**Kick-off: brushless underwater thruster for small inspection vehicles**

A group of water utilities and harbour authorities is tendering jointly for small remotely operated vehicles to inspect reservoirs, intakes and quay walls. The framework takes 600 vehicles a year with eight thrusters each, plus spares, so we plan for 5,000 thrusters a year. Bids are ranked on price and on what the buyers' own workshops can repair.

**Performance**
- At least 30 N ahead at standstill on 24 V, and useful thrust astern. Everything that carries load must take 40 N both ways.
- 12 to 24 V supply, 350 W at most in continuous running, no more than 7,200 rpm unloaded.
- Depth 100 m, in silty fresh water and sea water at 0 to 30 °C.
- 500 running hours between bearing changes.

**Fit**
- No more than 105 mm long, and 85 mm from the mounting face to the far side.
- No more than 250 g with its cable.
- The vehicle offers a flat plate with four M3 clearance holes on a 15 mm square.
- The cable must reach a hull gland 0.4 m away, which seals on a round 5.5 mm jacket.
- The vehicle's dry housing holds a reversible 30 A three-phase controller that needs no position sensor. Its current limits can be set. It allows 22 A in the phases for 2 s at a start or reversal.

**Use and repair**
- It works beside a tether and rough walls. Neither may reach the blade tips from the side.
- A utility workshop must be able to change the propeller and bearings without redoing any waterproofing.

**Cost**
- Works cost no more than €40 each.

We have lathes, machining centres, a press brake, moulding presses and a winding bench. Outside firms do casting, forging, printing, grinding, coating, rubber and toolmaking.

The designer's answer:

## What 30 N at 100 m asks for

Three loads size the structure: 40 N along the shaft either way, the motor's peak torque at 18 A, and 1.0 MPa of water pressure. The price and the 250 g limit rule out heavy housings.

| Choice | Sized at the limits | Result |
|---|---|---|
| Open 80 mm propeller | 57 W ideal for 30 N | Tips exposed; a guard would come on top |
| 60 mm propeller in a duct | 58 W ideal for 30 N | Chosen: nearly the same power, tips covered |
| Dry motor with shaft seal | 1.0 MPa on a 32 mm can end is 800 N | A rubbing seal to wear and renew |
| Motor in the duct's rim | Magnet ring about 195 mm round | Over twice the magnets of a hub motor |
| Flooded motor in the hub | Magnet ring 82 mm round | Chosen: no shaft seal |

The ideal power is T^1.5/√(2ρA) for the open propeller and T^1.5/(2√(ρA)) for the ducted one, with a 32.6 mm hub in both.

## A propeller worn over the motor

The rotor turns outside the stator, and the propeller is a cup over the rotor. There is no gearbox, and drive torque does not pass through the shaft.

Each tooth carries 16 turns of 0.425 mm wire. That gives 244 rpm per volt, so 5,850 rpm unloaded at 24 V, and 60/(2π × 244) = 0.039 N m per ampere. I estimate 4,550 rpm and 0.27 N m in water, so 6.9 A and 129 W at the shaft. That point takes 4,550/244 + 6.9 × 0.77 = 24 V. The thrust estimate is 35 N. That takes 73 W ideal, so it needs 57% efficiency; 30 N needs 45%. Both await a tank test.

With 13 turns of 0.475 mm wire, at 300 rpm per volt, the propeller would reach some 5,400 rpm, 49 N and 0.38 N m on 24 V, beyond what structure and motor are sized for. The controller's full 22 A would give up to 22 × 0.039 = 0.86 N m, so its phase limit is set to 18 A.

The motor is rated at 0.3 N m continuous under water, and I take 0.64 N m as its peak at 18 A, a little under 18 × 0.039 = 0.70 N m to allow for saturation. A stock 22 mm core, 20 mm long with twelve teeth, saves tooling. Fourteen magnets face it across 0.6 mm, of which resin skins leave 0.3 mm for water.

The copper loses 6.9² × 0.77 Ω = 37 W at full thrust. At an estimated 0.6 K/W to the water, that warms it by 22 K, to 52 °C in the warmest water.

## Carrying 40 N to the foot

- **Ahead:** a polished stainless washer presses on the aft bush's flange. 40 N on 88 mm² is 0.45 MPa.
- **Astern:** a collar presses on the forward bush's flange. 40 N on 77 mm² is 0.52 MPa. Both faces rub at about 2 m/s. The collar is held on the shaft by a set screw, whose 2 mm dog point sees 13 MPa in shear if friction fails.
- **Bushes:** PTFE-filled PEEK, with three grooves to flush silt. They run on water, so the thruster must not run dry.
- **Motor to mount:** ahead, the base presses on the mount's web. Astern, four M3 screws take 10 N each.
- **Struts:** each takes 10 N over 13.6 mm. Just outside the hub, the section square to the strut is 4.2 × 6.9 mm, so it sees about 7 MPa.
- **Mount to duct:** astern, the blocks press into their pockets. Ahead, four 2 mm screws take 10 N each in shear.
- **Foot:** 40 N at 40 mm is 1.6 N m. Across the 15 mm square, that pulls about 53 N on each of two inserts.

The foot face stands 3.5 mm proud of the duct's widest point, so the duct clears the plate.

## Five mouldings and five turned pieces

Milling the duct and its vanes from bar would take at least half an hour. At €60 an hour, that is €30 of the €40. Five moulds at some €12,000 each, spread over three years, add about €4 a thruster. So every piece with blades, vanes or struts is moulded.

I choose polycarbonate over nylon, which swells in water. Even 1% on the propeller's 30 mm radius is 0.3 mm, a third of its gap to the duct.

| Piece | Material | Process | What that asks of the shape |
|---|---|---|---|
| Duct | PC | Injection moulding | Inside tapers both ways from the throat; slides for foot and screw holes |
| Motor mount | PC | Injection moulding | Parting follows the struts; four pins for pilots |
| Propeller | PC | Injection moulding | Parting climbs along each blade |
| Nose cone, tail cone | PC | Injection moulding | Open hollows, drafted |
| Motor base | Aluminium 6061-T6 | Turned, milled, anodised | Tube and bearing bore in one chucking |
| Rotor disc | Aluminium 6061-T6 | Turned, milled, anodised | Magnet slots open at one end |
| Rotor ring | Steel S355 | Turned from tube, epoxy coated | Chamfered ends that hold the coat |
| Shaft | Stainless 316 | Turned, milled, ground | Stepped, largest in the middle |
| Collar | Stainless 316 | Turned, drilled, tapped | One polished thrust face |

Core, magnets, wire, ferrules, resins, bushes, washer, clip, inserts, screws, cable and plug are bought.

## Keeping water off copper and steel

One vacuum cast of filled epoxy holds core, coils, splices and the end of the cable's jacket. The motor base has a ring-shaped well that serves as the potting cup. Its screw threads are blind, so they open no path into the well.

The ring must be magnetic steel. Epoxy coats it outside, and the disc and resin cover its bore. The bushes do not conduct, which parts the stainless shaft from the aluminium base. Steel screws go into anodised threads with a barrier paste.

Both cones flood freely. Going ahead, water enters through two ports in the propeller and disc, passes the stator and leaves by the 0.8 mm gap between propeller and mount.

## The cable's way out

Nothing electrical turns. A 5.5 mm polyurethane cable with three 16 AWG cores enters the well along its tangent, through a window between two struts. The resin fills that window and has a rounded mouth for the cable to flex over. About 0.5 m of cable reaches the gland. The plug is soldered on once the cable is through.

## Building it and opening it

1. Press disc and ring together, bond and pot the magnets, press in the shaft with its thrust washer, fit the clip.
2. Splice the cable, lower the wound core onto the base, pot it all in one cast.
3. Press in both bushes and ream them in line.
4. Screw the motor into the mount. Slide in the rotor, then fit the collar and its set screw.
5. Fit nose cone and propeller. Set the inserts and the tail cone in the duct, slide the unit in from the inlet and drive four screws.

For repair, the thruster is first unbolted from the vehicle, because one of the duct's four screws faces the plate. Those four free the motor unit, and two more free the propeller. With the nose cone and collar off, the rotor slides out and the bushes can be drawn. The resin is never disturbed.

## Check against the memo

- **30 N ahead on 24 V:** to be tested; estimate 35 N. The 0.3 N m rating is only some 10% above the estimated need.
- **Thrust astern:** to be tested; estimated a little below that ahead.
- **40 N both ways:** not shown throughout. The struts' 7 MPa is well under polycarbonate's yield of some 60 MPa, but blade roots, propeller screws and the inserts' grip have still to be worked out, as has the peak torque in pegs and struts; fatigue at blade roots and screws to be tested.
- **12 to 24 V, 350 W:** met by the winding and the controller's settings; full thrust takes an estimated 177 W.
- **7,200 rpm unloaded:** to be tested; 244 × 24 = 5,850 leaves 1,350 rpm for scatter in magnets and winding, where 300 rpm per volt would leave none.
- **100 m:** to be tested. Only the potting and the cable entry keep water out.
- **0 to 30 °C, silt, sea water:** to be tested. There is no anode, and a chip in the ring's coat would rust, so it needs a fresh-water rinse after use. A rinse does not stop rust under way: if the coat fails in the sea-water test, the ring must change to a magnetic stainless steel.
- **500 hours on the bushes:** to be tested, in silt.
- **Length 105 mm:** met, 93.5 mm.
- **85 mm from the mounting face:** met, 76.5 mm.
- **250 g with cable:** to be weighed. The estimate is 225 g: 195 g for the pieces and some 30 g for 0.5 m of cable.
- **M3 square, 5.5 mm gland, 0.4 m reach:** met, with four M3 inserts on a 15 mm square, a 5.5 mm jacket and about 0.5 m of cable.
- **Controller and its 22 A peak:** not met for 2 s. From full thrust in 30 °C water, even 2 s at 18 A would add 18² × 0.77 × 2 / (12 g × 0.385) = 108 K, to 160 °C, and more as the copper's resistance rises with heat: at 1.4 times its cold value on average, 151 K, to 203 °C. Wire and resin bear 180 °C, so the controller is set to 18 A for 1 s, which about halves the rise, and then to 7.7 A, which gives the rated 0.3 N m. There is no temperature sensor, and a jam sends the current through only two of the three phases and heats them by 18² × 0.77 / (8 g × 0.385) = 81 K a second, so the controller is set to cut out within 0.5 s.
- **Tips covered:** met; the blades lie wholly inside the 44 mm duct, with about 0.9 mm at the tips.
- **Workshop repair:** met, but new bushes need a press and a reamer. Liquid thread lock cracks polycarbonate, so the machine screws carry nylon patches.
- **€40:** not costed; quotes and machine times must be added up before release. Moulded polycarbonate, the stock core, polymer bushes and the hub motor's short magnet ring serve it.

## Next

Two trials come first. The release of the model that follows also waits for the costing, the weighing and the other tests and sums left open above.

1. Run the winding in the tank.
2. Enter the current and time limits in the controller, and try whether a reversal finishes within them.

design.py (build123d, millimetres) builds the pieces and their assembly, and ends with product, the parts list, where each made piece names the folder of its shop programs. Its other words: bodies: what moves as one, the first standing still; joins: how the copies of a body hold; joints: a tree, each at 0 in the pose drawn; cables: drawn only; order: each copy with the way it comes from, and how far; show: about six seconds of the product at work; stands: false if it is held, hung or bolted down; mounted: what a wall, door or bench holds; part_of: the larger machine; in_place: wound, tied or threaded where it sits; yearly: how many are made in a year; spec: the ratings, loads, sizes and flows of such a product; drives: what moves each axis. Part 1 of 2:

FILE: design.py
"""Ducted brushless underwater thruster: a flooded outrunner inside the hub of a 60 mm propeller.

The mouldings and the motor's own pieces are built on the thruster's axes: z along the shaft,
from the duct's inlet lip (z = 0) toward the outlet, and x toward the mounting foot.
"""

import math

from build123d import *


DRAFT, SHUT_OFF_DRAFT = 1.0, 3
SLOPE = math.tan(math.radians(DRAFT))
LEAD_IN, EDGE = 0.4, 0.3

# Duct: one black moulding with a bell at each end and a bore polished like a mirror
DUCT_LENGTH = 44
RIM_R = 34.75
RIM_LIP, RIM_EDGE = 1.25, 0.2
THROAT_R, THROAT_Z = 30.7, 34
FLARE_RADIUS = 19
BORE_R, BORE_Z = 30.9, 19
WAIST_R, WAIST_Z = 35, 21
INLET_R, INLET_LIP = 36.5, 1.5
BELL_ANGLE = 16.5

# Outlet vanes, their root pads and the hub ring that they carry
ARMS = 4
VANE_ANGLE = 45
VANE_THICK, VANE_CREST = 3.6, 1.2
VANE_NOSE = 2.6
VANE_ROOT_X, VANE_ROOT_TOP = 14.2, 38.5
VANE_TIP_X, VANE_TIP_TOP = 34.2, 43.4
TAB_X, TAB_WIDE, TAB_LOW, TAB_TOP = 30.1, 6.5, 30, 37.5
HUB_R = 16
RING_LOW, RING_TOP, RING_TOP_R = 31, 47, 11
RING_WALL = 2
DECK_LOW, DECK_TOP, DECK_R = 43, 45, 11.2
SOCKET_R = 9
DRAIN_D, DRAIN_X = 2.5, 5.2

# Tail cone
CONE_R, CONE_TIP = 10.9, 58
CONE_SEAM, CONE_LAND = 0.15, 0.6
CONE_RADIUS, CONE_POINT = 45, (0.7, 0.3)  # arc of the flank; radius and depth of the rounded point
CONE_ROOM_R, CONE_ROOM_Z, CONE_ROOF_R, CONE_ROOF_Z = 7.3, 49, 3.7, 53
CONE_PILOT_TOP = 55.8

# Foot, with four M3 inserts on a square
FOOT_X, FOOT_WIDE, FOOT_CORNER, FOOT_EDGE = 40, 23, 1.5, 0.4
FOOT_ROOT_X = 32.5
FOOT_LONG, FOOT_Z = 24, 23
FOOT_HOLES, FOOT_WALL, FOOT_POCKET = 15, 2, 7
INSERT_D, INSERT_LONG, INSERT_HOLE = 4, 4, 6

# Motor mount: four struts that end in blocks, seated in pockets of the duct
BLOCK_X, BLOCK_LOW_X, BLOCK_WIDE = 30.5, 31.9, 6.4
BLOCK_OUT, BLOCK_LOW, BLOCK_Z, BLOCK_TOP = 33.5, 2.5, 7, 12
BLOCK_PLAY = 0.1
STRUT_ROWS = [(14.5, 5.4, 11.2), (17.2, 4.2, 9.8), (30.8, 4, 7.4)]  # x, thickness, chord: flared at the hub
STRUT_TIP_X = STRUT_ROWS[-1][0]
STRUT_SWEEP = math.tan(math.radians(45))
MOUNT_WIDEST = BLOCK_Z - (STRUT_TIP_X - HUB_R) * STRUT_SWEEP
MOUNT_TOP, WEB_TOP, WEB_LOW, WEB_HOLE_R = -2.3, -17.5, -20.5, 6.4
LIP_IN_R, LIP_R, LIP_HIGH = 12.9, 14.1, 1.5
SEAM_R = HUB_R - (MOUNT_WIDEST - WEB_LOW) * SLOPE
SPIGOT_PLAY, PILOT_PLAY = 0.1, 0.06  # a side: round a moulded spigot, and round a turned one
GATE_AT, GATE_POST_D = (-10, 0), 2.4

# Nose cone: it only covers the collar and the screws, and floods through its vents
NOSE_TIP, NOSE_WALL = -35.5, 1.8
NOSE_SCREW_Y, NOSE_FLOOR, NOSE_WELL_D, NOSE_BOSS_D = 10.5, 3, 5.2, 7.6
NOSE_SCREW_D, NOSE_SCREW_LONG, NOSE_SCREW_CLEAR = 2.5, 10, 2.9
VENTS, VENT_PITCH, VENT_WIDE, VENT_HIGH = 3, 3, 1.4, 2.5  # on each side

# Thread-forming screws in the mouldings, in pilots of 0.85 d as polycarbonate needs
TAP_D, TAP_LONG, TAP_PILOT, TAP_CLEAR, TAP_BOSS_D = 2.2, 9.5, 1.85, 2.6, 4.8
CSK_D, CSK_LONG, CSK_PILOT, CSK_CLEAR, CSK_HEAD_D = 2, 8, 1.7, 2.4, 4
CSK_X, CSK_Z, CSK_ROOM = 36.1, 6, 0.8

# Propeller: right-handed, three blades
PROP_R, BLADES, BLADE_ANGLE = 30, 3, 105
PITCH, BLADE_Z = 80, 19
BLADE_EDGE, BLADE_CORNER = 0.9, 0.8
BLADE_FILLET, SKIRT_BLEND = 1.5, 30  # round each root, and where the skirt's two drafts meet under it
BLADE_ROWS = [  # along the blade: x, leading edge y, trailing edge y, thickness along the shaft
    (10, -10.7, 3.5, 3.0),
    (14, -10.6, 3.9, 2.8),
    (18, -10.0, 4.2, 2.4),
    (22, -8.7, 4.7, 2.0),
    (26, -7.0, 5.3, 1.7),
    (31, -4.6, 5.5, 1.4),
]
SKIRT_R, SKIRT_LOW, SKIRT_WIDEST = 16.3, -1.5, 16  # its ends lie flush with the hubs fore and aft
CAP_THICK, CAP_BOSS_D, CAP_BOSS_HIGH = 2, 8, 2.8
PEG_D, PEG_LONG = 2.7, 2
PROP_SCREW_D, PROP_SCREW_LONG, PROP_SCREW_CLEAR = 2.5, 6, 2.9

# Stator: a stock 2220 core, interlocked and slot-coated as sold, wound for 244 rpm a volt and then bonded on the base
STATOR_R, TEETH, STACK_LONG, STACK_TOP = 11, 12, 20, 19.5  # the stack is sold within 0.3 of its length
STACK_LOW = STACK_TOP - STACK_LONG
YOKE_R, TOOTH_WIDE, SHOE_X, SHOE_SLANT, SLOT_MOUTH = 5.8, 1.9, 10.2, 0.35, 1.4
COIL_X, COIL_END, COIL_GAP, WIRE_D = (6, 10.05), 1.8, 0.05, 0.425
TOOTH_SKIN, RESIN_SKIN, RESIN_COVER = 0.12, 0.2, 0.7
COIL_LOW, RESIN_TOP = STACK_LOW - COIL_END, STACK_TOP + COIL_END + RESIN_COVER
BOND = 0.05

# Motor base: a bearing tube on a cup, whose ring-shaped well is the potting cup for the cable's end
FLANGE_R, FLANGE_TOP = 13, MOUNT_TOP
TUBE_R, TUBE_FLAT, TUBE_TOP = 4.5, 4.1, RESIN_TOP + 0.2
SHOULDER_R, WELL_R, WELL_LOW = 5.2, 11.8, -9.5
MOTOR_CIRCLE, MOTOR_HOLE_ANGLE = 19, 45
MOTOR_SCREW_D, MOTOR_SCREW_LONG, MOTOR_SCREW_CLEAR = 3, 8, 3.4
MOTOR_THREAD, NOSE_THREAD, TAP_RUN_OUT = 5.8, 4.8, 0.8  # blind, so that the well stays shut below

# Cable entry: the jacket runs into the well along its tangent, through a window between two struts
CABLE_D = 5.5
CABLE_Y, CABLE_Z = -(SHOULDER_R + WELL_R) / 2, -6
WINDOW_ANGLE, WINDOW_WIDE, WINDOW_PLAY = -43, 14, 0.15
LUG_R, LUG_MOUTH = 15.8, 0.4
CORE_D = 2
CORE_ROWS = [  # each core's way round the well to its splice: degrees from the jacket's end, radius, z
    [(0, 8.5, -4.8), (53, 8, -4.5)],
    [(0, 7.45, -6.6), (35, 7.45, -7), (83, 7.45, -7), (173, 8, -4.5)],
    [(0, 9.55, -6.6), (35, 9.55, -7), (130, 9.55, -7), (258, 8, -7)],
]
SPLICE_D, SPLICE_LONG, SPLICE_GRIP = 2.6, 7, 2.5
TAIL_BEND = 1.425

# Bearings: flanged polymer bushes with grooves that the water flushes, sized in line once they are pressed in.
# Their flanges take the thrust on polished stainless steel, a washer ahead and the collar astern: 0.45 MPa at 2 m/s.
BUSH_BORE, BUSH_D, BUSH_LONG, BUSH_FLANGE_D, BUSH_FLANGE = 4, 6, 8, 12, 1
BUSH_TIGHT, BUSH_PLAY = 0.04, 0.06
FLUTES, FLUTE_WIDE, FLUTE_DEEP = 3, 0.8, 0.4
WASHER_BORE, WASHER_THICK, END_PLAY = 3.2, 0.8, 0.2
COLLAR_D, COLLAR_LONG, COLLAR_FLANGE, COLLAR_MOUTH = 10, 6.5, 1.2, 0.15
COLLAR_TOP = WEB_TOP - BUSH_FLANGE - END_PLAY
SET_SCREW_D, SET_SCREW_LONG, DOG_D, DOG_LONG = 3, 4, 2, 0.75  # dog point to ISO 4028
SET_SCREW_Z = COLLAR_TOP - 3.5

# Rotor: fourteen magnets, north and south in turn, between teeth of the disc and cast in epoxy, in a coated steel ring
MAGNETS, MAGNET_WIDE, MAGNET_THICK, MAGNET_PLAY, AIR_GAP = 14, 4.4, 1.5, 0.1, 0.6
MAGNET_R = STATOR_R + AIR_GAP + MAGNET_THICK
LINER_SKIN, LINER_END = 0.1, 0.8  # resin over the magnets' faces, and beyond their ends
ROTOR_BORE_R, ROTOR_WALL, ROTOR_COAT, ROTOR_TIGHT, ROTOR_EDGE = MAGNET_R + BOND, 1, 0.25, 0.04, 0.3
ROTOR_R, ROTOR_LOW = ROTOR_BORE_R + ROTOR_WALL, STACK_LOW - LINER_END
WASHER_Z = TUBE_TOP + BUSH_FLANGE
DISC_LOW, DISC_TOP, DISC_RIM, DISC_R = WASHER_Z + WASHER_THICK, 28, 1, ROTOR_R + ROTOR_COAT
ROTOR_TOP = DISC_TOP - DISC_RIM - ROTOR_COAT
CROWN_R, CROWN_TEETH = 12, 2  # the disc's crown: its bore, and how far its teeth reach between the magnets
CROWN_LOW = STACK_TOP - CROWN_TEETH
DISC_HOLES_R, FLUSH_D = 8, 3
SHAFT_D, SHAFT_LOW, SHAFT_TOP = BUSH_BORE - BUSH_PLAY, COLLAR_TOP - COLLAR_LONG - LEAD_IN, 30.8
SEAT_D, SEAT_TIGHT, COLLAR_PLAY = 3, 0.02, 0.03
CLIP_BORE, CLIP_D, CLIP_THICK, GROOVE_WIDE = 2.3, 6, 0.6, 0.65  # E-clip to DIN 6799
CLIP_PLAY = 0.2  # under the clip: room for the anodising, the epoxy bed and the scatter of washer, disc and groove
CLIP_Z = DISC_TOP + CLIP_PLAY
FLAT_X, FLAT_LONG = 1, DOG_D + 0.4  # the notch that takes the dog point

# Plug on the cable's free end
PLUG_LONG, PLUG_PIN_D, PLUG_PIN_R, PLUG_WALL = 20, 3.5, 2.9, 3.4

LEAN, ROLL, LIFT = 30, -22.5, 32.6
POSE = Pos(0, 0, LIFT) * Rot(LEAN, 0, 0) * Rot(0, 0, ROLL)


def polar(radius, angle):
    return radius * math.cos(math.radians(angle)), radius * math.sin(math.radians(angle))


MOTOR_HOLES = [polar(MOTOR_CIRCLE / 2, MOTOR_HOLE_ANGLE + 90 * k) for k in range(4)]
NOSE_HOLES = [(0, NOSE_SCREW_Y), (0, -NOSE_SCREW_Y)]
PROP_HOLES = [polar(DISC_HOLES_R, angle) for angle in (0, 180)]
PEG_HOLES = [polar(DISC_HOLES_R, angle) for angle in (60, 240)]
FLUSH_HOLES = [polar(DISC_HOLES_R, angle) for angle in (120, 300)]
INSERT_PLACES = [(y * FOOT_HOLES / 2, FOOT_Z + z * FOOT_HOLES / 2) for y in (-1, 1) for z in (-1, 1)]
ARM_ANGLES = [k * 360 / ARMS for k in range(ARMS)]
UP = (Align.CENTER, Align.CENTER, Align.MIN)
DOWN = (Align.CENTER, Align.CENTER, Align.MAX)


def corners(sketch, *points):
    """The vertices of a sketch that lie nearest to these points."""
    return [sketch.vertices().sort_by_distance((x, y, 0))[0] for x, y in points]


def half_section(*points):
    """A section of (radius, z) corners, to be revolved about z; a third number rounds that corner."""
    with BuildSketch(Plane.XZ) as section:
        with BuildLine():
            Polyline(*[point[:2] for point in points], close=True)
        make_face()
        for *point, radius in (point for point in points if len(point) == 3):
            fillet(corners(section, point), radius)
    return section.sketch


def cable_window(play=0.0):
    """The window in the hub that the potting's lug fills; it opens toward the outlet."""
    with BuildPart() as window:
        with BuildSketch(Plane.XY.offset(WELL_LOW - play)):
            with PolarLocations(-CABLE_Y, 1, WINDOW_ANGLE):
                Rectangle(FLANGE_R - 2, WINDOW_WIDE + 2 * play, align=(Align.MIN, Align.CENTER))
        extrude(amount=-WELL_LOW, taper=-SHUT_OFF_DRAFT)
    return window.part


def duct_pocket():
    """The pocket that takes one block of the motor mount; it opens toward the inlet."""
    grow = BLOCK_Z * SLOPE + BLOCK_PLAY
    with BuildPart() as pocket:
        with BuildSketch():
            with Locations((BLOCK_OUT + grow, 0)):
                Rectangle(BLOCK_WIDE, BLOCK_WIDE + 2 * grow, align=(Align.MAX, Align.CENTER))
        extrude(amount=BLOCK_TOP, taper=DRAFT)
    return pocket.part


def outlet_vane():
    """One vane, with the pad at its root in the bore."""
    with BuildPart() as vane:
        for x, top in ((VANE_ROOT_X, VANE_ROOT_TOP), (VANE_TIP_X, VANE_TIP_TOP)):
            with BuildSketch(Plane.YZ.offset(x)):
                with BuildLine():
                    side, low = VANE_THICK / 2, THROAT_Z - VANE_NOSE * 4 / 3
                    flank = Line((side, THROAT_Z), (VANE_CREST, top - VANE_CREST))
                    TangentArc(flank @ 1, (-VANE_CREST, top - VANE_CREST), tangent=flank % 1)
                    Line((-VANE_CREST, top - VANE_CREST), (-side, THROAT_Z))
                    Bezier((-side, THROAT_Z), (-side * 0.95, low), (side * 0.95, low), (side, THROAT_Z))
                make_face()
        loft(ruled=True)
        with BuildSketch(Plane.XY.offset(THROAT_Z)) as tab:
            with Locations((TAB_X, 0)):
                Rectangle(RIM_R - TAB_X - RIM_LIP, TAB_WIDE, align=(Align.MIN, Align.CENTER))
        extrude(tab.sketch, TAB_TOP - THROAT_Z, taper=DRAFT)
        extrude(tab.sketch, TAB_LOW - THROAT_Z, taper=DRAFT)
    return vane.part


def mounting_foot():
    """The foot, cored out between its four bosses."""
    with BuildPart() as foot:
        with BuildSketch(Plane.YZ.offset(FOOT_X)):
            with Locations((0, FOOT_Z)):
                RectangleRounded(FOOT_WIDE, FOOT_LONG, FOOT_CORNER)
        extrude(amount=FOOT_ROOT_X - FOOT_X, taper=-DRAFT)
        fillet(foot.faces().sort_by(Axis.X)[-1].edges(), FOOT_EDGE)
        with BuildSketch(Plane.YZ.offset(FOOT_X)) as cross:
            with Locations((0, FOOT_Z)):
                Rectangle(FOOT_WIDE - 2 * FOOT_WALL, FOOT_POCKET)
                Rectangle(FOOT_POCKET, FOOT_LONG - 2 * FOOT_WALL)
            fillet(cross.vertices(), FOOT_CORNER)
        extrude(amount=FOOT_ROOT_X - FOOT_X - 1, taper=DRAFT, mode=Mode.SUBTRACT)
    return foot.part


def make_duct():
    vane, foot, pocket = outlet_vane(), mounting_foot(), duct_pocket()
    with BuildPart() as duct:
        # Nozzle wall
        with BuildSketch(Plane.XZ) as wall:
            with BuildLine():
                lip_x, lip_z = polar(INLET_LIP, 180 + BELL_ANGLE)
                bell = (INLET_R - INLET_LIP + lip_x, INLET_LIP + lip_z)
                rim_in, rim_out = (RIM_R - RIM_LIP, DUCT_LENGTH), (RIM_R, DUCT_LENGTH)
                bore = Line((THROAT_R, THROAT_Z), (BORE_R, BORE_Z))
                TangentArc(bore @ 1, bell, tangent=bore % 1)
                ThreePointArc(bell, (INLET_R - INLET_LIP, 0), (INLET_R, INLET_LIP))
                skin = Line((WAIST_R, WAIST_Z), rim_out)
                swell = ((INLET_R + WAIST_R) / 2, (INLET_LIP + WAIST_Z) / 2)
                TangentArc((INLET_R, INLET_LIP), swell, tangent=skin % 0)
                TangentArc(skin @ 0, swell, tangent=-(skin % 0))
                Line(rim_out, rim_in)
                RadiusArc(bore @ 0, rim_in, FLARE_RADIUS)
            make_face()
            chamfer(corners(wall, rim_in, rim_out), RIM_EDGE)
        revolve(axis=Axis.Z)
        # Hub ring, with a deck and a socket for the tail cone
        with BuildSketch(Plane.XZ) as ring:
            with BuildLine():
                shy = (THROAT_Z - RING_LOW) * SLOPE
                room = Line((HUB_R - RING_WALL + shy, RING_LOW), (HUB_R - RING_WALL, THROAT_Z))
                TangentArc(room @ 1, (DECK_R, DECK_LOW), tangent=room % 1)
                Polyline((DECK_R, DECK_LOW), (TAP_CLEAR / 2, DECK_LOW), (TAP_CLEAR / 2, DECK_TOP), (SOCKET_R, DECK_TOP),
                         (SOCKET_R + (RING_TOP - DECK_TOP) * SLOPE, RING_TOP), (RING_TOP_R, RING_TOP))
                TangentArc((HUB_R, THROAT_Z), (RING_TOP_R, RING_TOP), tangent=(-SLOPE, 1))
                Polyline((HUB_R, THROAT_Z), (HUB_R - shy, RING_LOW), room @ 0)
            make_face()
            fillet(corners(ring, (DECK_R, DECK_LOW)), RING_WALL / 2)
        revolve(axis=Axis.Z)
        with Locations((DRAIN_X, 0, DECK_LOW), (-DRAIN_X, 0, DECK_LOW)):
            Cylinder(DRAIN_D / 2, DECK_TOP - DECK_LOW, align=UP, mode=Mode.SUBTRACT)
        with PolarLocations(0, ARMS, VANE_ANGLE):
            add(vane)
        # Foot, with stepped holes for its heat-set inserts
        add(foot)
        with Locations(*[Pos(FOOT_X, y, z) * Rot(0, 90, 0) for y, z in INSERT_PLACES]):
            Cylinder(INSERT_D / 2, INSERT_LONG, align=DOWN, mode=Mode.SUBTRACT)
            Cylinder(INSERT_D / 2 - LEAD_IN, INSERT_HOLE, align=DOWN, mode=Mode.SUBTRACT)
        # Pockets and countersunk holes for the motor mount
        with PolarLocations(0, ARMS):
            add(pocket, mode=Mode.SUBTRACT)
        with Locations(*[Rot(0, 0, angle) * Pos(CSK_X, 0, CSK_Z) * Rot(0, 90, 0) for angle in ARM_ANGLES]):
            CounterSinkHole(CSK_CLEAR / 2, CSK_HEAD_D / 2, CSK_X - BLOCK_LOW_X, 90)
    return duct.part


def make_tail_cone():
    rim = RING_TOP + CONE_SEAM
    spigot_r, spigot_low = SOCKET_R - SPIGOT_PLAY, DECK_TOP + LEAD_IN
    boss_r = TAP_BOSS_D / 2
    with BuildPart() as cone:
        with BuildSketch(Plane.XZ) as section:
            with BuildLine():
                shoulder = (CONE_R - CONE_LAND * SLOPE, rim + CONE_LAND)
                point = (CONE_POINT[0], CONE_TIP - CONE_POINT[1])
                RadiusArc(point, shoulder, CONE_RADIUS)
                TangentArc((0, CONE_TIP), point, tangent=(1, 0))
                Polyline(shoulder, (CONE_R, rim), (spigot_r + SLOPE, rim), (spigot_r, spigot_low + LEAD_IN), (spigot_r - LEAD_IN, spigot_low),
                         (CONE_ROOM_R + (CONE_ROOM_Z - spigot_low) * SLOPE, spigot_low), (CONE_ROOM_R, CONE_ROOM_Z), (CONE_ROOF_R, CONE_ROOF_Z),
                         (boss_r + (CONE_ROOF_Z - DECK_TOP) * SLOPE, CONE_ROOF_Z), (boss_r, DECK_TOP), (TAP_PILOT / 2 + 0.05, DECK_TOP),
                         (TAP_PILOT / 2 - 0.08, CONE_PILOT_TOP), (0, CONE_PILOT_TOP), (0, CONE_TIP))
            make_face()
            fillet(corners(section, (boss_r, CONE_ROOF_Z), (CONE_ROOF_R, CONE_ROOF_Z)), 0.5)
        revolve(axis=Axis.Z)
    return cone.part


def mount_strut():
    """One swept strut, with its block and the pilot hole for a duct screw."""
    with BuildPart() as strut:
        for x, thick, chord in STRUT_ROWS:
            with BuildSketch(Plane.YZ.offset(x)):
                with Locations((0, BLOCK_Z - (STRUT_TIP_X - x) * STRUT_SWEEP)):
                    Ellipse(chord / 2, thick / 2, rotation=90)
        loft(ruled=True)
        extrude(strut.faces().sort_by(Axis.X)[-1], BLOCK_OUT - STRUT_TIP_X - 1)
        shy_low, shy_top = (BLOCK_Z - BLOCK_LOW) * SLOPE, (BLOCK_TOP - BLOCK_Z) * SLOPE
        for z, inner, shy in ((BLOCK_LOW, BLOCK_LOW_X, shy_low), (BLOCK_Z, BLOCK_X, 0), (BLOCK_TOP, BLOCK_X + shy_top, shy_top)):
            with BuildSketch(Plane.XY.offset(z)):
                with Locations((inner, 0)):
                    Rectangle(BLOCK_OUT - shy - inner, BLOCK_WIDE - 2 * shy, align=(Align.MIN, Align.CENTER))
        loft(ruled=True)
        chamfer(strut.faces().sort_by(Axis.Z)[-1].edges(), LEAD_IN)
        with Locations(Pos(CSK_X - CSK_LONG - CSK_ROOM, 0, CSK_Z) * Rot(0, 90, 0)):
            Cylinder(CSK_PILOT / 2, CSK_LONG, align=UP, mode=Mode.SUBTRACT)
    return strut.part


def make_motor_mount():
    strut, window = mount_strut(), cable_window(WINDOW_PLAY)
    recess_r = FLANGE_R + PILOT_PLAY
    mouth_r, top_r = recess_r + (MOUNT_TOP - WEB_TOP) * SLOPE, HUB_R - (MOUNT_TOP - MOUNT_WIDEST) * SLOPE
    lip_low = WEB_LOW - LIP_HIGH
    with BuildPart() as mount:
        # Hub: a cup for the motor base, open in the middle for the collar
        revolve(half_section(
            (WEB_HOLE_R, WEB_TOP), (recess_r, WEB_TOP, LEAD_IN), (mouth_r, MOUNT_TOP - LEAD_IN), (mouth_r + LEAD_IN, MOUNT_TOP),
            (top_r, MOUNT_TOP), (HUB_R, MOUNT_WIDEST), (SEAM_R, WEB_LOW), (WEB_HOLE_R, WEB_LOW)), Axis.Z)
        # Lip that centres the nose cone, open at its bosses and at the vents, where a key reaches the set screw
        revolve(half_section(
            (LIP_IN_R, WEB_LOW), (LIP_R, WEB_LOW), (LIP_R - SLOPE, lip_low + LEAD_IN), (LIP_R - LEAD_IN, lip_low), (LIP_IN_R + LIP_HIGH * SLOPE, lip_low)), Axis.Z)
        with BuildSketch(Plane.XY.offset(WEB_LOW)):
            Rectangle(NOSE_BOSS_D + 1, 2 * HUB_R)
            Rectangle(2 * HUB_R, VENTS * VENT_PITCH)
        extrude(amount=-LIP_HIGH, mode=Mode.SUBTRACT)
        # Post that takes the sprue, where its stub meets nothing
        with BuildSketch(Plane.XY.offset(lip_low)):
            with Locations(GATE_AT):
                Circle(GATE_POST_D / 2)
        extrude(amount=LIP_HIGH, taper=-DRAFT)
        with PolarLocations(0, ARMS):
            add(strut)
        add(window, mode=Mode.SUBTRACT)
        with BuildSketch(Plane.XY.offset(WEB_TOP)):
            with Locations(*MOTOR_HOLES):
                Circle(MOTOR_SCREW_CLEAR / 2)
            with Locations(*NOSE_HOLES):
                Circle(NOSE_SCREW_CLEAR / 2)
        extrude(amount=WEB_LOW - WEB_TOP, mode=Mode.SUBTRACT)
    return mount.part


def nose_body(wall=0.0):
    """The nose's outer body or, with a wall, the room inside it."""
    r, tip = SEAM_R - wall, NOSE_TIP + wall
    deep = WEB_LOW - tip
    with BuildPart() as nose:
        with BuildSketch(Plane.XZ):
            with BuildLine():
                Bezier((r, WEB_LOW), (r - 0.4, WEB_LOW - 0.55 * deep), (0.45 * r, tip), (0, tip))
                Polyline((0, tip), (0, WEB_LOW), (r, WEB_LOW))
            make_face()
        revolve(axis=Axis.Z)
    return nose.part


def nose_wells():
    """The wells for the heads of the two nose screws, and their holes."""
    with BuildPart() as wells:
        with BuildSketch(Plane.XY.offset(WEB_LOW - NOSE_FLOOR)):
            with Locations(*NOSE_HOLES):
                Circle(NOSE_WELL_D / 2)
        extrude(amount=NOSE_TIP - WEB_LOW, taper=-DRAFT)
        with Locations(*[(x, y, WEB_LOW) for x, y in NOSE_HOLES]):
            Cylinder(NOSE_SCREW_CLEAR / 2, NOSE_FLOOR, align=DOWN)
    return wells.part


def nose_room():
    """The hollow of the nose, less the screw bosses."""
    room = nose_body(NOSE_WALL)
    with BuildPart() as hollow:
        add(room)
        with BuildSketch(Plane.XY.offset(WEB_LOW)):
            Circle(LIP_R + SPIGOT_PLAY)
        extrude(amount=-LIP_HIGH - LEAD_IN, taper=DRAFT)
        with BuildSketch(Plane.XY.offset(WEB_LOW)):
            with Locations(*NOSE_HOLES):
                Circle(NOSE_BOSS_D / 2)
        extrude(amount=NOSE_TIP - WEB_LOW, taper=-DRAFT, mode=Mode.SUBTRACT)
    return hollow.part


def nose_vents():
    """The slots in the rim through which the nose floods and drains, and the bushes are flushed."""
    with BuildPart() as vents:
        with BuildSketch(Plane.XY.offset(WEB_LOW)):
            with GridLocations(2 * LIP_R, VENT_PITCH, 2, VENTS):
                Rectangle(2 * (HUB_R - LIP_IN_R), VENT_WIDE)
        extrude(amount=-VENT_HIGH, taper=SHUT_OFF_DRAFT)
    return vents.part


def make_nose_cone():
    body, room, wells, vents = nose_body(), nose_room(), nose_wells(), nose_vents()
    with BuildPart() as nose:
        add(body)
        add(room, mode=Mode.SUBTRACT)
        add(wells, mode=Mode.SUBTRACT)
        add(vents, mode=Mode.SUBTRACT)
    return nose.part


def helicoid(angle):
    """Height of the blade's mean surface, so many degrees from its centre line."""
    return BLADE_Z + PITCH * angle / 360


def propeller_blade():
    with BuildPart() as blade:
        for x, lead, trail, thick in BLADE_ROWS:
            with BuildSketch(Plane.YZ.offset(x)):
                with BuildLine():
                    face, back = [], []
                    for k in range(9):
                        y = lead + (trail - lead) * k / 8
                        z = helicoid(math.degrees(math.atan2(y, x)))
                        half = (BLADE_EDGE + (thick - BLADE_EDGE) * math.sin(math.pi * k / 8)) / 2
                        face.append((y, z + half))
                        back.append((y, z - half))
                    Spline(*face)
                    Line(face[-1], back[-1])
                    Spline(*back[::-1])
                    Line(back[0], face[0])
                make_face()
        loft()
        Cylinder(PROP_R, DUCT_LENGTH, align=UP, rotation=(0, 0, 180), mode=Mode.INTERSECT)
        fillet(blade.faces().filter_by(GeomType.CYLINDER).edges().sort_by(SortBy.LENGTH)[:2], BLADE_CORNER)
    return blade.part


def make_propeller():
    blade = propeller_blade()
    top, cup_r = DISC_TOP + CAP_THICK, DISC_R + SPIGOT_PLAY
    with BuildPart() as propeller:
        # Hub, begun between two blades
        revolve(half_section(
            (0, SKIRT_LOW), (SKIRT_R - (SKIRT_WIDEST - SKIRT_LOW) * SLOPE, SKIRT_LOW), (SKIRT_R, SKIRT_WIDEST, SKIRT_BLEND),
            (SKIRT_R - (top - SKIRT_WIDEST) * SLOPE, top), (CAP_BOSS_D / 2 + LEAD_IN, top), (CAP_BOSS_D / 2, top + CAP_BOSS_HIGH), (0, top + CAP_BOSS_HIGH),
        ).rotate(Axis.Z, BLADE_ANGLE + 180 / BLADES), Axis.Z)
        fillet(propeller.edges().filter_by_position(Axis.Z, top, top).sort_by(SortBy.RADIUS)[-1], 1)
        with PolarLocations(0, BLADES, BLADE_ANGLE):
            add(blade)
        roots = [edge for edge in propeller.edges(Select.LAST).filter_by(GeomType.BSPLINE) if all(math.hypot(v.X, v.Y) < SKIRT_R + EDGE for v in edge.vertices())]
        fillet(roots, BLADE_FILLET)
        # Cup over the rotor, room for the clip, and the pilot for the shaft's end
        pilot_r, clip_r, clip_top = SEAT_D / 2 + PILOT_PLAY, CLIP_D / 2 + LEAD_IN, CLIP_Z + CLIP_THICK + EDGE
        revolve(half_section(
            (0, SKIRT_LOW), (cup_r + (DISC_TOP - SKIRT_LOW) * SLOPE, SKIRT_LOW), (cup_r, DISC_TOP, EDGE), (clip_r + EDGE, DISC_TOP), (clip_r, clip_top),
            (pilot_r + EDGE, clip_top), (pilot_r, clip_top + EDGE), (pilot_r, SHAFT_TOP + 0.5), (0, SHAFT_TOP + 0.5)), Axis.Z, mode=Mode.SUBTRACT)
        # Drive pegs, screw holes and the ports for the cooling water
        with Locations(*[(x, y, DISC_TOP) for x, y in PEG_HOLES]):
            Cone(PEG_D / 2 - 0.1, PEG_D / 2, PEG_LONG, align=DOWN)
        with BuildSketch(Plane.XY.offset(DISC_TOP)):
            with Locations(*PROP_HOLES):
                Circle(PROP_SCREW_CLEAR / 2)
            with Locations(*FLUSH_HOLES):
                Circle(FLUSH_D / 2)
        extrude(amount=CAP_THICK, mode=Mode.SUBTRACT)
    return propeller.part


def base_outline():
    """The motor base from the tube's end down to the flange's underside."""
    return [(TUBE_R - EDGE, TUBE_TOP), (TUBE_R, TUBE_TOP - EDGE), (TUBE_R, STACK_LOW), (SHOULDER_R, STACK_LOW), (SHOULDER_R, FLANGE_TOP),
            (FLANGE_R - EDGE, FLANGE_TOP), (FLANGE_R, FLANGE_TOP - EDGE), (FLANGE_R, WEB_TOP + LEAD_IN), (FLANGE_R - LEAD_IN, WEB_TOP)]


def make_motor_base():
    seat_r = BUSH_D / 2
    with BuildPart() as base:
        revolve(half_section(
            *base_outline(), (seat_r + EDGE, WEB_TOP), (seat_r, WEB_TOP + EDGE), (seat_r, TUBE_TOP - EDGE), (seat_r + EDGE, TUBE_TOP)), Axis.Z)
        # Flat that keys the stator
        with Locations((TUBE_FLAT, 0, STACK_LOW)):
            Box(TUBE_R, 2 * TUBE_R, TUBE_TOP - STACK_LOW, align=(Align.MIN, Align.CENTER, Align.MIN), mode=Mode.SUBTRACT)
        # Potting well, and the gap in its wall for the cable
        with BuildSketch(Plane.XY.offset(WELL_LOW)):
            Circle(WELL_R)
            Circle(SHOULDER_R, mode=Mode.SUBTRACT)
            with PolarLocations(-CABLE_Y, 1, WINDOW_ANGLE):
                Rectangle(FLANGE_R, WINDOW_WIDE, align=(Align.MIN, Align.CENTER))
        extrude(amount=FLANGE_TOP - WELL_LOW, mode=Mode.SUBTRACT)
        # Blind threads for the motor screws and the nose screws
        for places, d, thread in ((MOTOR_HOLES, MOTOR_SCREW_D, MOTOR_THREAD), (NOSE_HOLES, NOSE_SCREW_D, NOSE_THREAD)):
            with Locations(*[(x, y, WEB_TOP) for x, y in places]):
                Cylinder(d / 2, thread + TAP_RUN_OUT, align=UP, mode=Mode.SUBTRACT)
    return base.part


def slot_outline():
    """Corners of the coated winding slot between the tooth on the x axis and the next one."""
    half, flank = 180 / TEETH, TOOTH_WIDE / 2 + TOOTH_SKIN
    root = math.sqrt((YOKE_R + TOOTH_SKIN) ** 2 - flank**2)
    mouth = [Vector(r, TOOTH_SKIN - SLOT_MOUTH / 2).rotate(Axis.Z, half) for r in (SHOE_X + SHOE_SLANT - TOOTH_SKIN, STATOR_R + 0.5)]
    side = [Vector(root, flank), Vector(SHOE_X - TOOTH_SKIN, flank), *mouth]
    other = [Vector(p.X, -p.Y).rotate(Axis.Z, 2 * half) for p in side[::-1]]
    return [(p.X, p.Y) for p in side + other]


def stator_section():
    with BuildSketch(Plane.XY.offset(STACK_LOW)) as section:
        Circle(STATOR_R)
        with PolarLocations(0, TEETH):
            Polygon(*slot_outline(), align=None, mode=Mode.SUBTRACT)
    return section.sketch


def make_stator_core():
    with BuildPart() as core:
        extrude(stator_section(), STACK_LONG)
        with BuildSketch(Plane.XY.offset(STACK_LOW)):
            Circle(TUBE_R + BOND)
            with Locations((TUBE_FLAT + BOND, 0)):
                Rectangle(TUBE_R, 2 * TUBE_R, align=(Align.MIN, Align.CENTER), mode=Mode.SUBTRACT)
        extrude(amount=STACK_LONG, mode=Mode.SUBTRACT)
    return core.part


def stator_coil():
    middle, tooth = (STACK_LOW + STACK_TOP) / 2, TOOTH_WIDE + 2 * TOOTH_SKIN
    with BuildPart() as coil:
        for x in COIL_X:
            side = x * math.tan(math.pi / TEETH) - COIL_GAP
            with BuildSketch(Plane.YZ.offset(x)):
                with Locations((0, middle)):
                    RectangleRounded(2 * side, STACK_LONG + 2 * COIL_END, side - tooth / 2)
        loft(ruled=True)
        with Locations((0, 0, middle)):
            Box(2 * STATOR_R, tooth, STACK_LONG, mode=Mode.SUBTRACT)
    return coil.part


def make_stator_winding():
    """Coils A a b B C c a A B b c C, from the flat toward +y; the three ends leave the seventh (A), the third (B) and the twelfth (C)."""
    coil = stator_coil()
    with BuildPart() as winding:
        with PolarLocations(0, TEETH):
            add(coil)
        # Links from coil to coil, and the star point
        low, inner, outer = COIL_LOW + 0.3, SHOULDER_R + 0.5, COIL_X[0] + 0.8
        revolve(half_section((inner, low), (outer, low), (outer, low + 1), (inner, low + 1)), Axis.Z)
    return winding.part


def well_station(angle, radius, z):
    """A place in the well, so many degrees on from the jacket's end; its z axis points on round the well."""
    return Plane((*polar(radius, -90 - angle), z), x_dir=(0, 0, 1), z_dir=(*polar(1, 180 - angle), 0))


def core_way(rows):
    """One core, eased from row to row."""
    points = [well_station(*rows[0]).origin]
    for (a0, r0, z0), (a1, r1, z1) in zip(rows, rows[1:]):
        for k in range(1, 5):
            ease = (1 - math.cos(math.pi * k / 4)) / 2
            points.append(well_station(a0 + (a1 - a0) * k / 4, r0 + (r1 - r0) * ease, z0 + (z1 - z0) * ease).origin)
    return Edge.make_spline(points, [well_station(*row).z_dir for row in (rows[0], rows[-1])], scale=False)


def tail_way(rows):
    """One end of the winding, from the splice of that core up to its coil."""
    splice, out = well_station(*rows[-1]), SPLICE_LONG - SPLICE_GRIP
    stations = [(0, 0), (0, out), (TAIL_BEND, out + TAIL_BEND), (COIL_LOW - splice.origin.Z, out + TAIL_BEND)]
    a, b, c, d = (splice.from_local_coords((up, 0, on)) for up, on in stations)
    return Wire([Edge.make_line(a, b), Edge.make_tangent_arc(b, splice.z_dir, c), Edge.make_line(c, d)])


SPLICE_PLACES = [Location(well_station(*rows[-1])) * Pos(0, 0, -SPLICE_GRIP) for rows in CORE_ROWS]


def make_stator_potting():
    """One cast round core, coils, splices and 11 to 15 mm of the cable's jacket, so that the jacket is all that comes out of it.

    It is poured under vacuum, tube upward and with the bore plugged. The base's well is its cup; a split PTFE sleeve that
    stands on the base's rim and closes on the cable forms the skin and the lug. The jacket is roughened and primed first.
    """
    base, winding, window, splice = make_motor_base(), make_stator_winding(), cable_window(), make_splice()
    ways = [(d, way(rows)) for rows in CORE_ROWS for d, way in ((CORE_D, core_way), (WIRE_D, tail_way))]
    skin_r = STATOR_R + RESIN_SKIN
    with BuildPart() as potting:
        # Lug in the hub's window, which also keys the motor to the mount
        with Locations((0, 0, WELL_LOW)):
            Cylinder(LUG_R, FLANGE_TOP - WELL_LOW, align=UP)
        add(window, mode=Mode.INTERSECT)
        # Well and skin; the resin grips the tube for 2.5 mm above the stack, and the well's wall for 7 mm below it
        revolve(half_section((0, WELL_LOW), (WELL_R, WELL_LOW), (WELL_R, FLANGE_TOP), (skin_r, FLANGE_TOP), (skin_r, RESIN_TOP, EDGE), (0, RESIN_TOP)), Axis.Z)
        add(base, mode=Mode.SUBTRACT)
        Cylinder(TUBE_FLAT, 2 * TUBE_TOP, mode=Mode.SUBTRACT)
        with Locations(Pos(0, CABLE_Y, CABLE_Z) * Rot(0, 90, 0)):
            Cylinder(CABLE_D / 2, HUB_R, align=UP, mode=Mode.SUBTRACT)
        # Its mouth is rounded, for the cable to flex over
        fillet(potting.edges(Select.LAST).filter_by(GeomType.BSPLINE), LUG_MOUTH)
        for d, path in ways:
            with BuildSketch(Plane(path @ 0, z_dir=path % 0)):
                Circle(d / 2)
            sweep(path=path, mode=Mode.SUBTRACT)
        with Locations(*SPLICE_PLACES):
            add(splice, mode=Mode.SUBTRACT)
        extrude(stator_section(), STACK_LONG, mode=Mode.SUBTRACT)
        add(winding, mode=Mode.SUBTRACT)
    return potting.part


def make_rotor_ring():
    """Drawn without its coat, which runs round both ends into the chamfers; disc and resin cover all of the bore."""
    with BuildPart() as ring:
        with Locations((0, 0, ROTOR_LOW)):
            Cylinder(ROTOR_R, ROTOR_TOP - ROTOR_LOW, align=UP)
        Hole(ROTOR_BORE_R)
        chamfer(ring.edges().filter_by(GeomType.CIRCLE), ROTOR_EDGE)
    return ring.part


def disc_outline():
    """The outside of the rotor disc, from the tips of its teeth up to its outer face."""
    spigot_r, rim = ROTOR_BORE_R + ROTOR_TIGHT / 2, DISC_TOP - DISC_RIM  # its knurl is drawn plain
    return [(MAGNET_R - EDGE, CROWN_LOW), (MAGNET_R, CROWN_LOW + EDGE), (MAGNET_R, DISC_LOW - LEAD_IN), (spigot_r, DISC_LOW),
            (spigot_r, rim), (DISC_R, rim), (DISC_R, DISC_TOP - EDGE), (DISC_R - EDGE, DISC_TOP)]


def make_rotor_disc():
    bore_r = SEAT_D / 2
    with BuildPart() as disc:
        revolve(half_section(
            *disc_outline(), (bore_r, DISC_TOP), (bore_r, DISC_LOW), (CROWN_R, DISC_LOW, 0.2), (CROWN_R, CROWN_LOW)), Axis.Z)
        # A slot for the end of each magnet sets its pitch and its depth
        with BuildSketch(Plane.XY.offset(CROWN_LOW)):
            with PolarLocations(MAGNET_R, MAGNETS):
                Rectangle(2 * MAGNET_THICK, MAGNET_WIDE + MAGNET_PLAY)
        extrude(amount=CROWN_TEETH, mode=Mode.SUBTRACT)
        with BuildSketch(Plane.XY.offset(DISC_LOW)):
            with Locations(*PROP_HOLES):
                Circle(PROP_SCREW_D / 2)
            with Locations(*PEG_HOLES, *FLUSH_HOLES):
                Circle(FLUSH_D / 2)
        extrude(amount=DISC_TOP - DISC_LOW, mode=Mode.SUBTRACT)
    return disc.part


def magnet_section(outer_r=MAGNET_R):
    with BuildSketch(Plane.XY.offset(STACK_LOW)) as section:
        Circle(outer_r)
        Circle(MAGNET_R - MAGNET_THICK, mode=Mode.SUBTRACT)
        Rectangle(outer_r + 1, MAGNET_WIDE, align=(Align.MIN, Align.CENTER), mode=Mode.INTERSECT)
    return section.sketch


def make_magnet():
    with BuildPart() as magnet:
        extrude(magnet_section(), STACK_LONG)
        chamfer(magnet.edges().filter_by(GeomType.LINE).filter_by(Axis.X), EDGE)
    return magnet.part


def make_rotor_potting():
    """Epoxy between, over and beyond the magnets, poured under vacuum round a PTFE mandrel, with the ring's mouth upward."""
    disc, bore_r = make_rotor_disc(), MAGNET_R - MAGNET_THICK - LINER_SKIN
    with BuildPart() as room:
        extrude(magnet_section(ROTOR_R), STACK_LONG)
        with BuildSketch(Plane.XY.offset(CROWN_LOW)):
            with Locations((CROWN_R - LEAD_IN, 0)):
                Rectangle(2 * MAGNET_THICK, MAGNET_WIDE, align=(Align.MIN, Align.CENTER))
        extrude(amount=CROWN_TEETH)
    with BuildPart() as potting:
        revolve(half_section(
            (bore_r + LEAD_IN, ROTOR_LOW), (ROTOR_BORE_R + ROTOR_EDGE, ROTOR_LOW), (ROTOR_BORE_R, ROTOR_LOW + ROTOR_EDGE), (ROTOR_BORE_R, CROWN_LOW),
            (CROWN_R, CROWN_LOW), (CROWN_R, DISC_LOW), (bore_r, DISC_LOW), (bore_r, ROTOR_LOW + LEAD_IN)), Axis.Z)  # the glue lines are left out
        add(disc, mode=Mode.SUBTRACT)
        with PolarLocations(0, MAGNETS):
            add(room.part, mode=Mode.SUBTRACT)
    return potting.part


def make_shaft():
    r, seat_r, end_r = SHAFT_D / 2, (SEAT_D + SEAT_TIGHT) / 2, (SEAT_D - COLLAR_PLAY) / 2
    with BuildPart() as shaft:
        # The journal's two shoulders, for the washer and the collar, set the end play
        revolve(half_section(
            (0, SHAFT_LOW), (end_r - LEAD_IN, SHAFT_LOW), (end_r, SHAFT_LOW + LEAD_IN), (end_r, COLLAR_TOP), (r, COLLAR_TOP), (r, WASHER_Z),
            (seat_r, WASHER_Z), (seat_r, SHAFT_TOP - LEAD_IN), (seat_r - LEAD_IN, SHAFT_TOP), (0, SHAFT_TOP)), Axis.Z)
        # Groove for the clip, which backs up the press fit against the thrust astern
        with Locations((0, 0, CLIP_Z)):
            Cylinder(SHAFT_D / 2, GROOVE_WIDE, align=UP, mode=Mode.SUBTRACT)
            Cylinder(CLIP_BORE / 2, GROOVE_WIDE, align=UP)
        # Notch for the set screw's dog point: the collar can slip 0.2 at most
        with Locations((FLAT_X, 0, SET_SCREW_Z)):
            Box(SHAFT_D, SHAFT_D, FLAT_LONG, align=(Align.MIN, Align.CENTER, Align.CENTER), mode=Mode.SUBTRACT)
    return shaft.part


def collar_outline():
    """The outside of the collar, from its back up to its thrust face."""
    r, flange_r, low, step = COLLAR_D / 2, BUSH_FLANGE_D / 2, COLLAR_TOP - COLLAR_LONG, COLLAR_TOP - COLLAR_FLANGE
    return [(r - EDGE, low), (r, low + EDGE), (r, step), (flange_r, step), (flange_r, COLLAR_TOP - EDGE), (flange_r - EDGE, COLLAR_TOP)]


def make_collar():
    bore_r = SEAT_D / 2
    with BuildPart() as collar:
        revolve(half_section(
            *collar_outline(), (bore_r + COLLAR_MOUTH, COLLAR_TOP), (bore_r, COLLAR_TOP - COLLAR_MOUTH), (bore_r, COLLAR_TOP - COLLAR_LONG)), Axis.Z)
        # The set screw's thread is tapped right through
        with Locations(Pos(0, 0, SET_SCREW_Z) * Rot(0, 90, 0)):
            Cylinder(SET_SCREW_D / 2, BUSH_FLANGE_D, mode=Mode.SUBTRACT)
    return collar.part


def make_bush():
    r, bore_r, end = (BUSH_D + BUSH_TIGHT) / 2, BUSH_BORE / 2, BUSH_FLANGE - BUSH_LONG
    with BuildPart() as bush:
        revolve(half_section(
            (bore_r + EDGE, end), (r - EDGE, end), (r, end + EDGE), (r, 0), (BUSH_FLANGE_D / 2, 0),
            (BUSH_FLANGE_D / 2, BUSH_FLANGE), (bore_r + EDGE, BUSH_FLANGE), (bore_r, BUSH_FLANGE - EDGE), (bore_r, end + EDGE)), Axis.Z)
        # Water grooves along the bore and across the thrust face
        with Locations((0, 0, BUSH_FLANGE)), PolarLocations(0, FLUTES):
            Box(bore_r + FLUTE_DEEP, FLUTE_WIDE, BUSH_LONG, align=(Align.MIN, Align.CENTER, Align.MAX), mode=Mode.SUBTRACT)
            Box(BUSH_FLANGE_D, FLUTE_WIDE, FLUTE_DEEP, align=(Align.MIN, Align.CENTER, Align.MAX), mode=Mode.SUBTRACT)
    return bush.part


def make_thrust_washer():
    with BuildPart() as washer:
        Cylinder(BUSH_FLANGE_D / 2, WASHER_THICK, align=UP)
        Hole(WASHER_BORE / 2)
    return washer.part


def make_shaft_clip():
    with BuildPart() as clip:
        with BuildSketch():
            Circle(CLIP_D / 2)
            Circle(CLIP_BORE / 2, mode=Mode.SUBTRACT)
            Rectangle(CLIP_D, 0.85 * CLIP_BORE, align=(Align.MIN, Align.CENTER), mode=Mode.SUBTRACT)
            with PolarLocations(CLIP_BORE / 2, 2, 120, 240):
                Circle(CLIP_BORE / 3, mode=Mode.SUBTRACT)
        extrude(amount=CLIP_THICK)
    return clip.part


def make_foot_insert():
    with BuildPart() as insert:
        Cylinder(INSERT_D / 2, INSERT_LONG, align=DOWN)
        Hole(1.5)
    return insert.part


def screw(outline, top, key=0.0, cross=0.0, deep=1.0):
    """A screw from its half section, with a hexagon socket or a cross recess in its top."""
    with BuildPart() as body:
        revolve(half_section(*outline), Axis.Z)
        with BuildSketch(Plane.XY.offset(top)):
            if key:
                RegularPolygon(key / 2, 6, major_radius=False)
            else:
                Rectangle(cross, cross / 4)
                Rectangle(cross / 4, cross)
        extrude(amount=-deep, mode=Mode.SUBTRACT)
    return body.part


def make_motor_screw():
    r, end = MOTOR_SCREW_D / 2, -MOTOR_SCREW_LONG
    return screw([(0, end), (r - 0.35, end), (r, end + 0.35), (r, 0), (2.75, 0), (2.75, 2.7), (2.5, 3), (0, 3)], 3, key=2.5, deep=1.6)


def make_propeller_screw():
    r, end = PROP_SCREW_D / 2, -PROP_SCREW_LONG
    return screw([(0, end), (r - 0.3, end), (r, end + 0.3), (r, 0), (2.35, 0), (2.35, 0.25), (1.9, 0.9), (1.1, 1.4), (0, 1.4)], 1.4, key=1.5)


def make_nose_screw():
    r, end = NOSE_SCREW_D / 2, -NOSE_SCREW_LONG
    return screw([(0, end), (r - 0.3, end), (r, end + 0.3), (r, 0), (2.25, 0), (2.25, 2.25), (2.05, 2.5), (0, 2.5)], 2.5, key=2, deep=1.4)


def make_cone_screw():
    r, end = TAP_D / 2, -TAP_LONG
    return screw([(0, end), (0.2, end), (r, end + 1.75), (r, 0), (2.1, 0), (2.1, 1.05), (1.4, 1.8), (0, 1.8)], 1.8, cross=2.2)


def make_duct_screw():
    r, end, head = CSK_D / 2, -CSK_LONG, CSK_HEAD_D / 2
    return screw([(0, end), (r - 0.3, end), (r, end + 0.5), (r, r - head), (head, 0), (0, 0)], 0, cross=2, deep=0.8)


def make_set_screw():
    r, end = SET_SCREW_D / 2, -SET_SCREW_LONG
    return screw([(0, end), (DOG_D / 2, end), (DOG_D / 2, end + DOG_LONG), (r, end + DOG_LONG + 0.3), (r, 0), (0, 0)], 0, key=1.5, deep=1.5)


def make_splice():
    """A bare ferrule, crimped and soldered on one core and one end of the winding; the resin insulates it."""
    with BuildPart() as splice:
        Cylinder(SPLICE_D / 2, SPLICE_LONG, align=UP)
    return splice.part


def make_plug():
    """Three bullet contacts in a three-cornered shroud, which fits its socket one way only."""
    pins = [polar(PLUG_PIN_R, 90 + 120 * k) for k in range(3)]
    with BuildPart() as plug:
        with BuildSketch():
            Polygon(*pins, align=None)
            offset(amount=PLUG_WALL)
        extrude(amount=PLUG_LONG)
        with BuildSketch(Plane.XY.offset(PLUG_LONG)):
            Polygon(*pins, align=None)
            offset(amount=PLUG_WALL - 0.7)
            with Locations((0, -PLUG_PIN_R / 2 - PLUG_WALL + 0.7)):
                Circle(0.6, mode=Mode.SUBTRACT)
            with Locations(*pins):
                Circle(PLUG_PIN_D / 2, mode=Mode.SUBTRACT)
        extrude(amount=-0.4 * PLUG_LONG, mode=Mode.SUBTRACT)
    return plug.part


def at(x, y, z):
    return list((POSE * Pos(x, y, z)).position)


def way(x, y, z):
    return list(Vector(at(x, y, z)) - Vector(at(0, 0, 0)))

AFT, FORE, OUTWARD = way(0, 0, 1), way(0, 0, -1), way(1, 0, 0)
FLIP, RADIAL = Rot(180, 0, 0), Rot(0, 90, 0)

COIL = [
    (18.5, -10.8, 16.5), (26.5, -14.5, 14), (31, -21.3, 10), (30.5, -29.3, 5), (25, -36, 1.2), (16.5, -39.2, 0), (-2.5, -39.5, 0), (-20, -33, 0),
    (-33.5, -17.5, 0), (-37.5, 6.5, 0), (-26.5, 25.5, 0), (-3.5, 33.5, 0), (20.5, 25.5, 0), (30, 5.5, 0), (22.5, -13.5, 0), (2, -22, 0),
    (-20, -17.5, 0), (-31.5, 1.5, 0), (-24, 19.5, 0), (-3.5, 27, 0), (15.5, 21.5, 0), (23.5, 6, 0), (16.5, -10, 0), (0.5, -16, 0),
    (-16, -12.5, 3), (-29, -4, 6), (-41.5, 6, 5),
]
PLUG_AT, PLUG_ANGLE = (-47.5, 21.5), 100
PLUG_PLACE = Pos(*PLUG_AT, PLUG_PIN_R / 2 + PLUG_WALL) * Rot(0, 0, PLUG_ANGLE + 90) * Rot(90, 0, 0)

if __name__ == "__main__":
    magnet, bush, insert, splice = make_magnet(), make_bush(), make_foot_insert(), make_splice()
    motor_screw, propeller_screw, nose_screw, duct_screw = make_motor_screw(), make_propeller_screw(), make_nose_screw(), make_duct_screw()
    assembly = Compound(children=[
        POSE * make_duct(),  # Duct-1
        POSE * make_tail_cone(),  # Tail cone-1
        POSE * make_motor_mount(),  # Motor mount-1
        POSE * make_nose_cone(),  # Nose cone-1
        POSE * make_propeller(),  # Propeller-1
        POSE * make_motor_base(),  # Motor base-1
        POSE * make_stator_core(),  # Stator core-1
        POSE * make_stator_winding(),  # Stator winding-1
        *[POSE * place * splice for place in SPLICE_PLACES],  # Splice
        POSE * make_stator_potting(),  # Stator potting-1
        POSE * Pos(0, 0, TUBE_TOP) * bush,  # Bush-1
        POSE * Pos(0, 0, WEB_TOP) * FLIP * bush,  # Bush-2
        POSE * Pos(0, 0, WASHER_Z) * make_thrust_washer(),  # Thrust washer-1
        POSE * make_rotor_disc(),  # Rotor disc-1
        POSE * make_rotor_ring(),  # Rotor ring-1
        *[POSE * Rot(0, 0, k * 360 / MAGNETS) * magnet for k in range(MAGNETS)],  # Magnet
        POSE * make_rotor_potting(),  # Rotor potting-1
        POSE * make_shaft(),  # Shaft-1
        POSE * Pos(0, 0, CLIP_Z) * make_shaft_clip(),  # Shaft clip-1
        POSE * make_collar(),  # Collar-1
        POSE * Pos(FLAT_X + SET_SCREW_LONG, 0, SET_SCREW_Z) * RADIAL * make_set_screw(),  # Set screw-1
        *[POSE * Pos(x, y, WEB_LOW) * FLIP * motor_screw for x, y in MOTOR_HOLES],  # Motor screw
        *[POSE * Pos(x, y, DISC_TOP + CAP_THICK) * propeller_screw for x, y in PROP_HOLES],  # Propeller screw
        *[POSE * Pos(x, y, WEB_LOW - NOSE_FLOOR) * FLIP * nose_screw for x, y in NOSE_HOLES],  # Nose screw
        POSE * Pos(0, 0, DECK_LOW) * FLIP * make_cone_screw(),  # Cone screw-1
        *[POSE * Rot(0, 0, angle) * Pos(CSK_X, 0, CSK_Z) * RADIAL * duct_screw for angle in ARM_ANGLES],  # Duct screw
        *[POSE * Pos(FOOT_X, y, z) * RADIAL * insert for y, z in INSERT_PLACES],  # Foot insert
        PLUG_PLACE * make_plug(),  # Plug-1
    ])


def copies(piece, count):
    return [f"{piece}-{k + 1}" for k in range(count)]


def put(names, direction, travel):
    return {"put": names if isinstance(names, list) else [names], "from": direction, "travel": travel}


def power_cable():
    start = [["housing", at(x, CABLE_Y, CABLE_Z), OUTWARD] for x in (0, math.sqrt(HUB_R**2 - CABLE_Y**2))]
    run = [Vector(start[-1][1]), *(Vector(x, y, z + CABLE_D / 2) for x, y, z in COIL), PLUG_PLACE.position]
    turns = [["housing", list(p), list(((p - a) / (p - a).length ** 2 + (b - p) / (b - p).length ** 2).normalized())] for a, p, b in zip(run, run[1:], run[2:])]
    end = ["housing", list(PLUG_PLACE.position), [*polar(1, PLUG_ANGLE), 0]]
    return {"d": CABLE_D, "finish": "black rubber", "through": [*start, *turns, end]}


def buried_wire(d, finish, path, steps):
    """A core or an end of the winding, where it lies in the resin."""
    return {"d": d, "finish": finish, "through": [["housing", at(*(path @ (k / steps))), way(*(path % (k / steps)))] for k in range(steps + 1)]}


BLACK = {"material": "PC", "finish": "glossy black plastic"}
A4 = {"material": "stainless steel 316", "finish": "stainless steel"}
THRUST = 40  # newtons to be carried both ways; at standstill on 24 V an estimated 35, at 4550 rpm and 0.27 N m, and a little less astern
PEAK_TORQUE = 0.64  # newton metres at 18 A in the phases, when it reverses or the propeller jams

product = {
    "name": "Brushless underwater thruster",
    "yearly": 5000,
    "pieces": {
        "Duct": {"folder": "duct", **BLACK},
        "Tail cone": {"folder": "tail_cone", **BLACK},
        "Motor mount": {"folder": "motor_mount", **BLACK},
        "Nose cone": {"folder": "nose_cone", **BLACK},
        "Propeller": {"folder": "propeller", "material": "PC", "finish": "#0c3c96 plastic"},
        "Motor base": {"folder": "motor_base", "material": "aluminium 6061-T6", "finish": "aluminium"},
        "Rotor disc": {"folder": "rotor_disc", "material": "aluminium 6061-T6", "finish": "aluminium"},
        "Rotor ring": {"folder": "rotor_ring", "material": "structural steel S355", "finish": "black paint"},
        "Shaft": {"folder": "shaft", **A4},
        "Collar": {"folder": "collar", **A4},
        "Stator core": {"bought": "2220 outrunner stator core, 12 slots, interlocked 0.2 mm sheets, epoxy coated", "material": "electrical steel", "finish": "green paint", "grams": 27},
        "Stator winding": {"bought": "enamelled copper wire 0.425 mm class 200, three-phase motor winding 24 V 350 W, 12 coils of 16 turns in star", "material": "copper", "finish": "copper", "grams": 12},  # each coil is drawn as a solid
        "Stator potting": {"bought": "epoxy potting resin, alumina filled, 1 W/mK, class 180", "material": "epoxy", "finish": "black plastic", "grams": 6},
        "Magnet": {"bought": "neodymium arc magnet N42SH, 20 x 4.4 x 1.5, epoxy coated", "material": "neodymium", "finish": "black paint", "grams": 1},
        "Rotor potting": {"bought": "epoxy potting resin, unfilled, thin-flowing", "material": "epoxy", "finish": "black plastic", "grams": 1},
        # Its filler doesn't conduct, so the bush forms no cell with the aluminium, and parts the shaft from it
        "Bush": {"bought": "flanged bush for wet-rotor pumps, PTFE-filled PEEK, 4x6x8, flange 12x1, three water grooves", "material": "PEEK", "finish": "beige plastic", "grams": 0.3},
        "Thrust washer": {"bought": "polished stainless thrust washer 3.2x12x0.8, A4", **A4},
        "Shaft clip": {"bought": "DIN6799 2.3", **A4},
        # Liquid thread lock cracks polycarbonate, hence the patches. On the mouldings M3 takes 0.12 N m over the patch's drag, M2.5 0.08.
        # The threads in aluminium are anodised, and their screws go in with a PTFE barrier paste.
        "Set screw": {"bought": "ISO4028 M3x4 dog-point set screw with nylon locking patch", **A4,
                      "threads": [{"male": True, "d": SET_SCREW_D, "pitch": 0.5, "from": [0, 0, 0], "to": [0, 0, DOG_LONG - SET_SCREW_LONG]}]},
        "Motor screw": {"bought": "ISO4762 M3x8 with nylon locking patch", **A4},
        "Propeller screw": {"bought": "ISO7380 M2.5x6 with nylon locking patch", **A4},
        "Nose screw": {"bought": "ISO4762 M2.5x10 with nylon locking patch", **A4},
        "Cone screw": {"bought": "TAPPING 2.2x9.5", **A4},
        "Duct screw": {"bought": "countersunk thread-forming screw for plastics 2x8, A4", **A4,
                       "threads": [{"male": True, "d": CSK_D, "pitch": -0.9, "from": [0, 0, -1], "to": [0, 0, -CSK_LONG]}]},
        "Foot insert": {"bought": "INSERT M3x4", **A4},  # the stainless grade, for salt water; its knurl is drawn plain
        "Splice": {"bought": "wire ferrule DIN 46228-1, 2.5 mm2 x 7, tinned copper", "material": "copper", "finish": "tin", "grams": 0.2},  # drawn solid, with its wires
        "Plug": {"bought": "MT60 keyed three-pole plug, 30 A", "material": "PA6", "finish": "black plastic", "grams": 4},
    },
    "bodies": {
        "housing": ["Duct-1"],
        "rotor": ["Propeller-1", "Rotor disc-1", "Rotor ring-1", "Rotor potting-1", "Shaft-1", "Shaft clip-1", "Thrust washer-1", "Collar-1", "Set screw-1",
                  *copies("Magnet", MAGNETS), *copies("Propeller screw", 2)],
    },
    "joins": [
        ["Stator core-1", "Motor base-1", "glue"],
        ["Stator winding-1", "Stator core-1", "tie"],  # wound round each tooth
        *[[name, "Stator potting-1", "glue"] for name in ("Motor base-1", "Stator winding-1", *copies("Splice", 3))],  # cured round them
        *[[name, "Motor base-1", "press"] for name in copies("Bush", 2)],
        # Seat and washer are bedded in epoxy, which shuts the water out and is cured before the propeller goes on; the propeller's torque doesn't pass here
        ["Shaft-1", "Rotor disc-1", "press"],
        ["Thrust washer-1", "Rotor disc-1", "glue"],
        ["Rotor disc-1", "Rotor ring-1", "press"],  # on a knurl, with epoxy that seals the seat
        *[[name, "Rotor ring-1", "glue"] for name in (*copies("Magnet", MAGNETS), "Rotor potting-1")],  # on bare steel
        *[[name, "Duct-1", "press"] for name in copies("Foot insert", 4)],  # melted in with a hot tip
    ],
    "joints": [{"name": "propeller", "type": "hinge", "on": "housing", "moves": "rotor", "at": at(0, 0, BLADE_Z), "axis": FORE}],
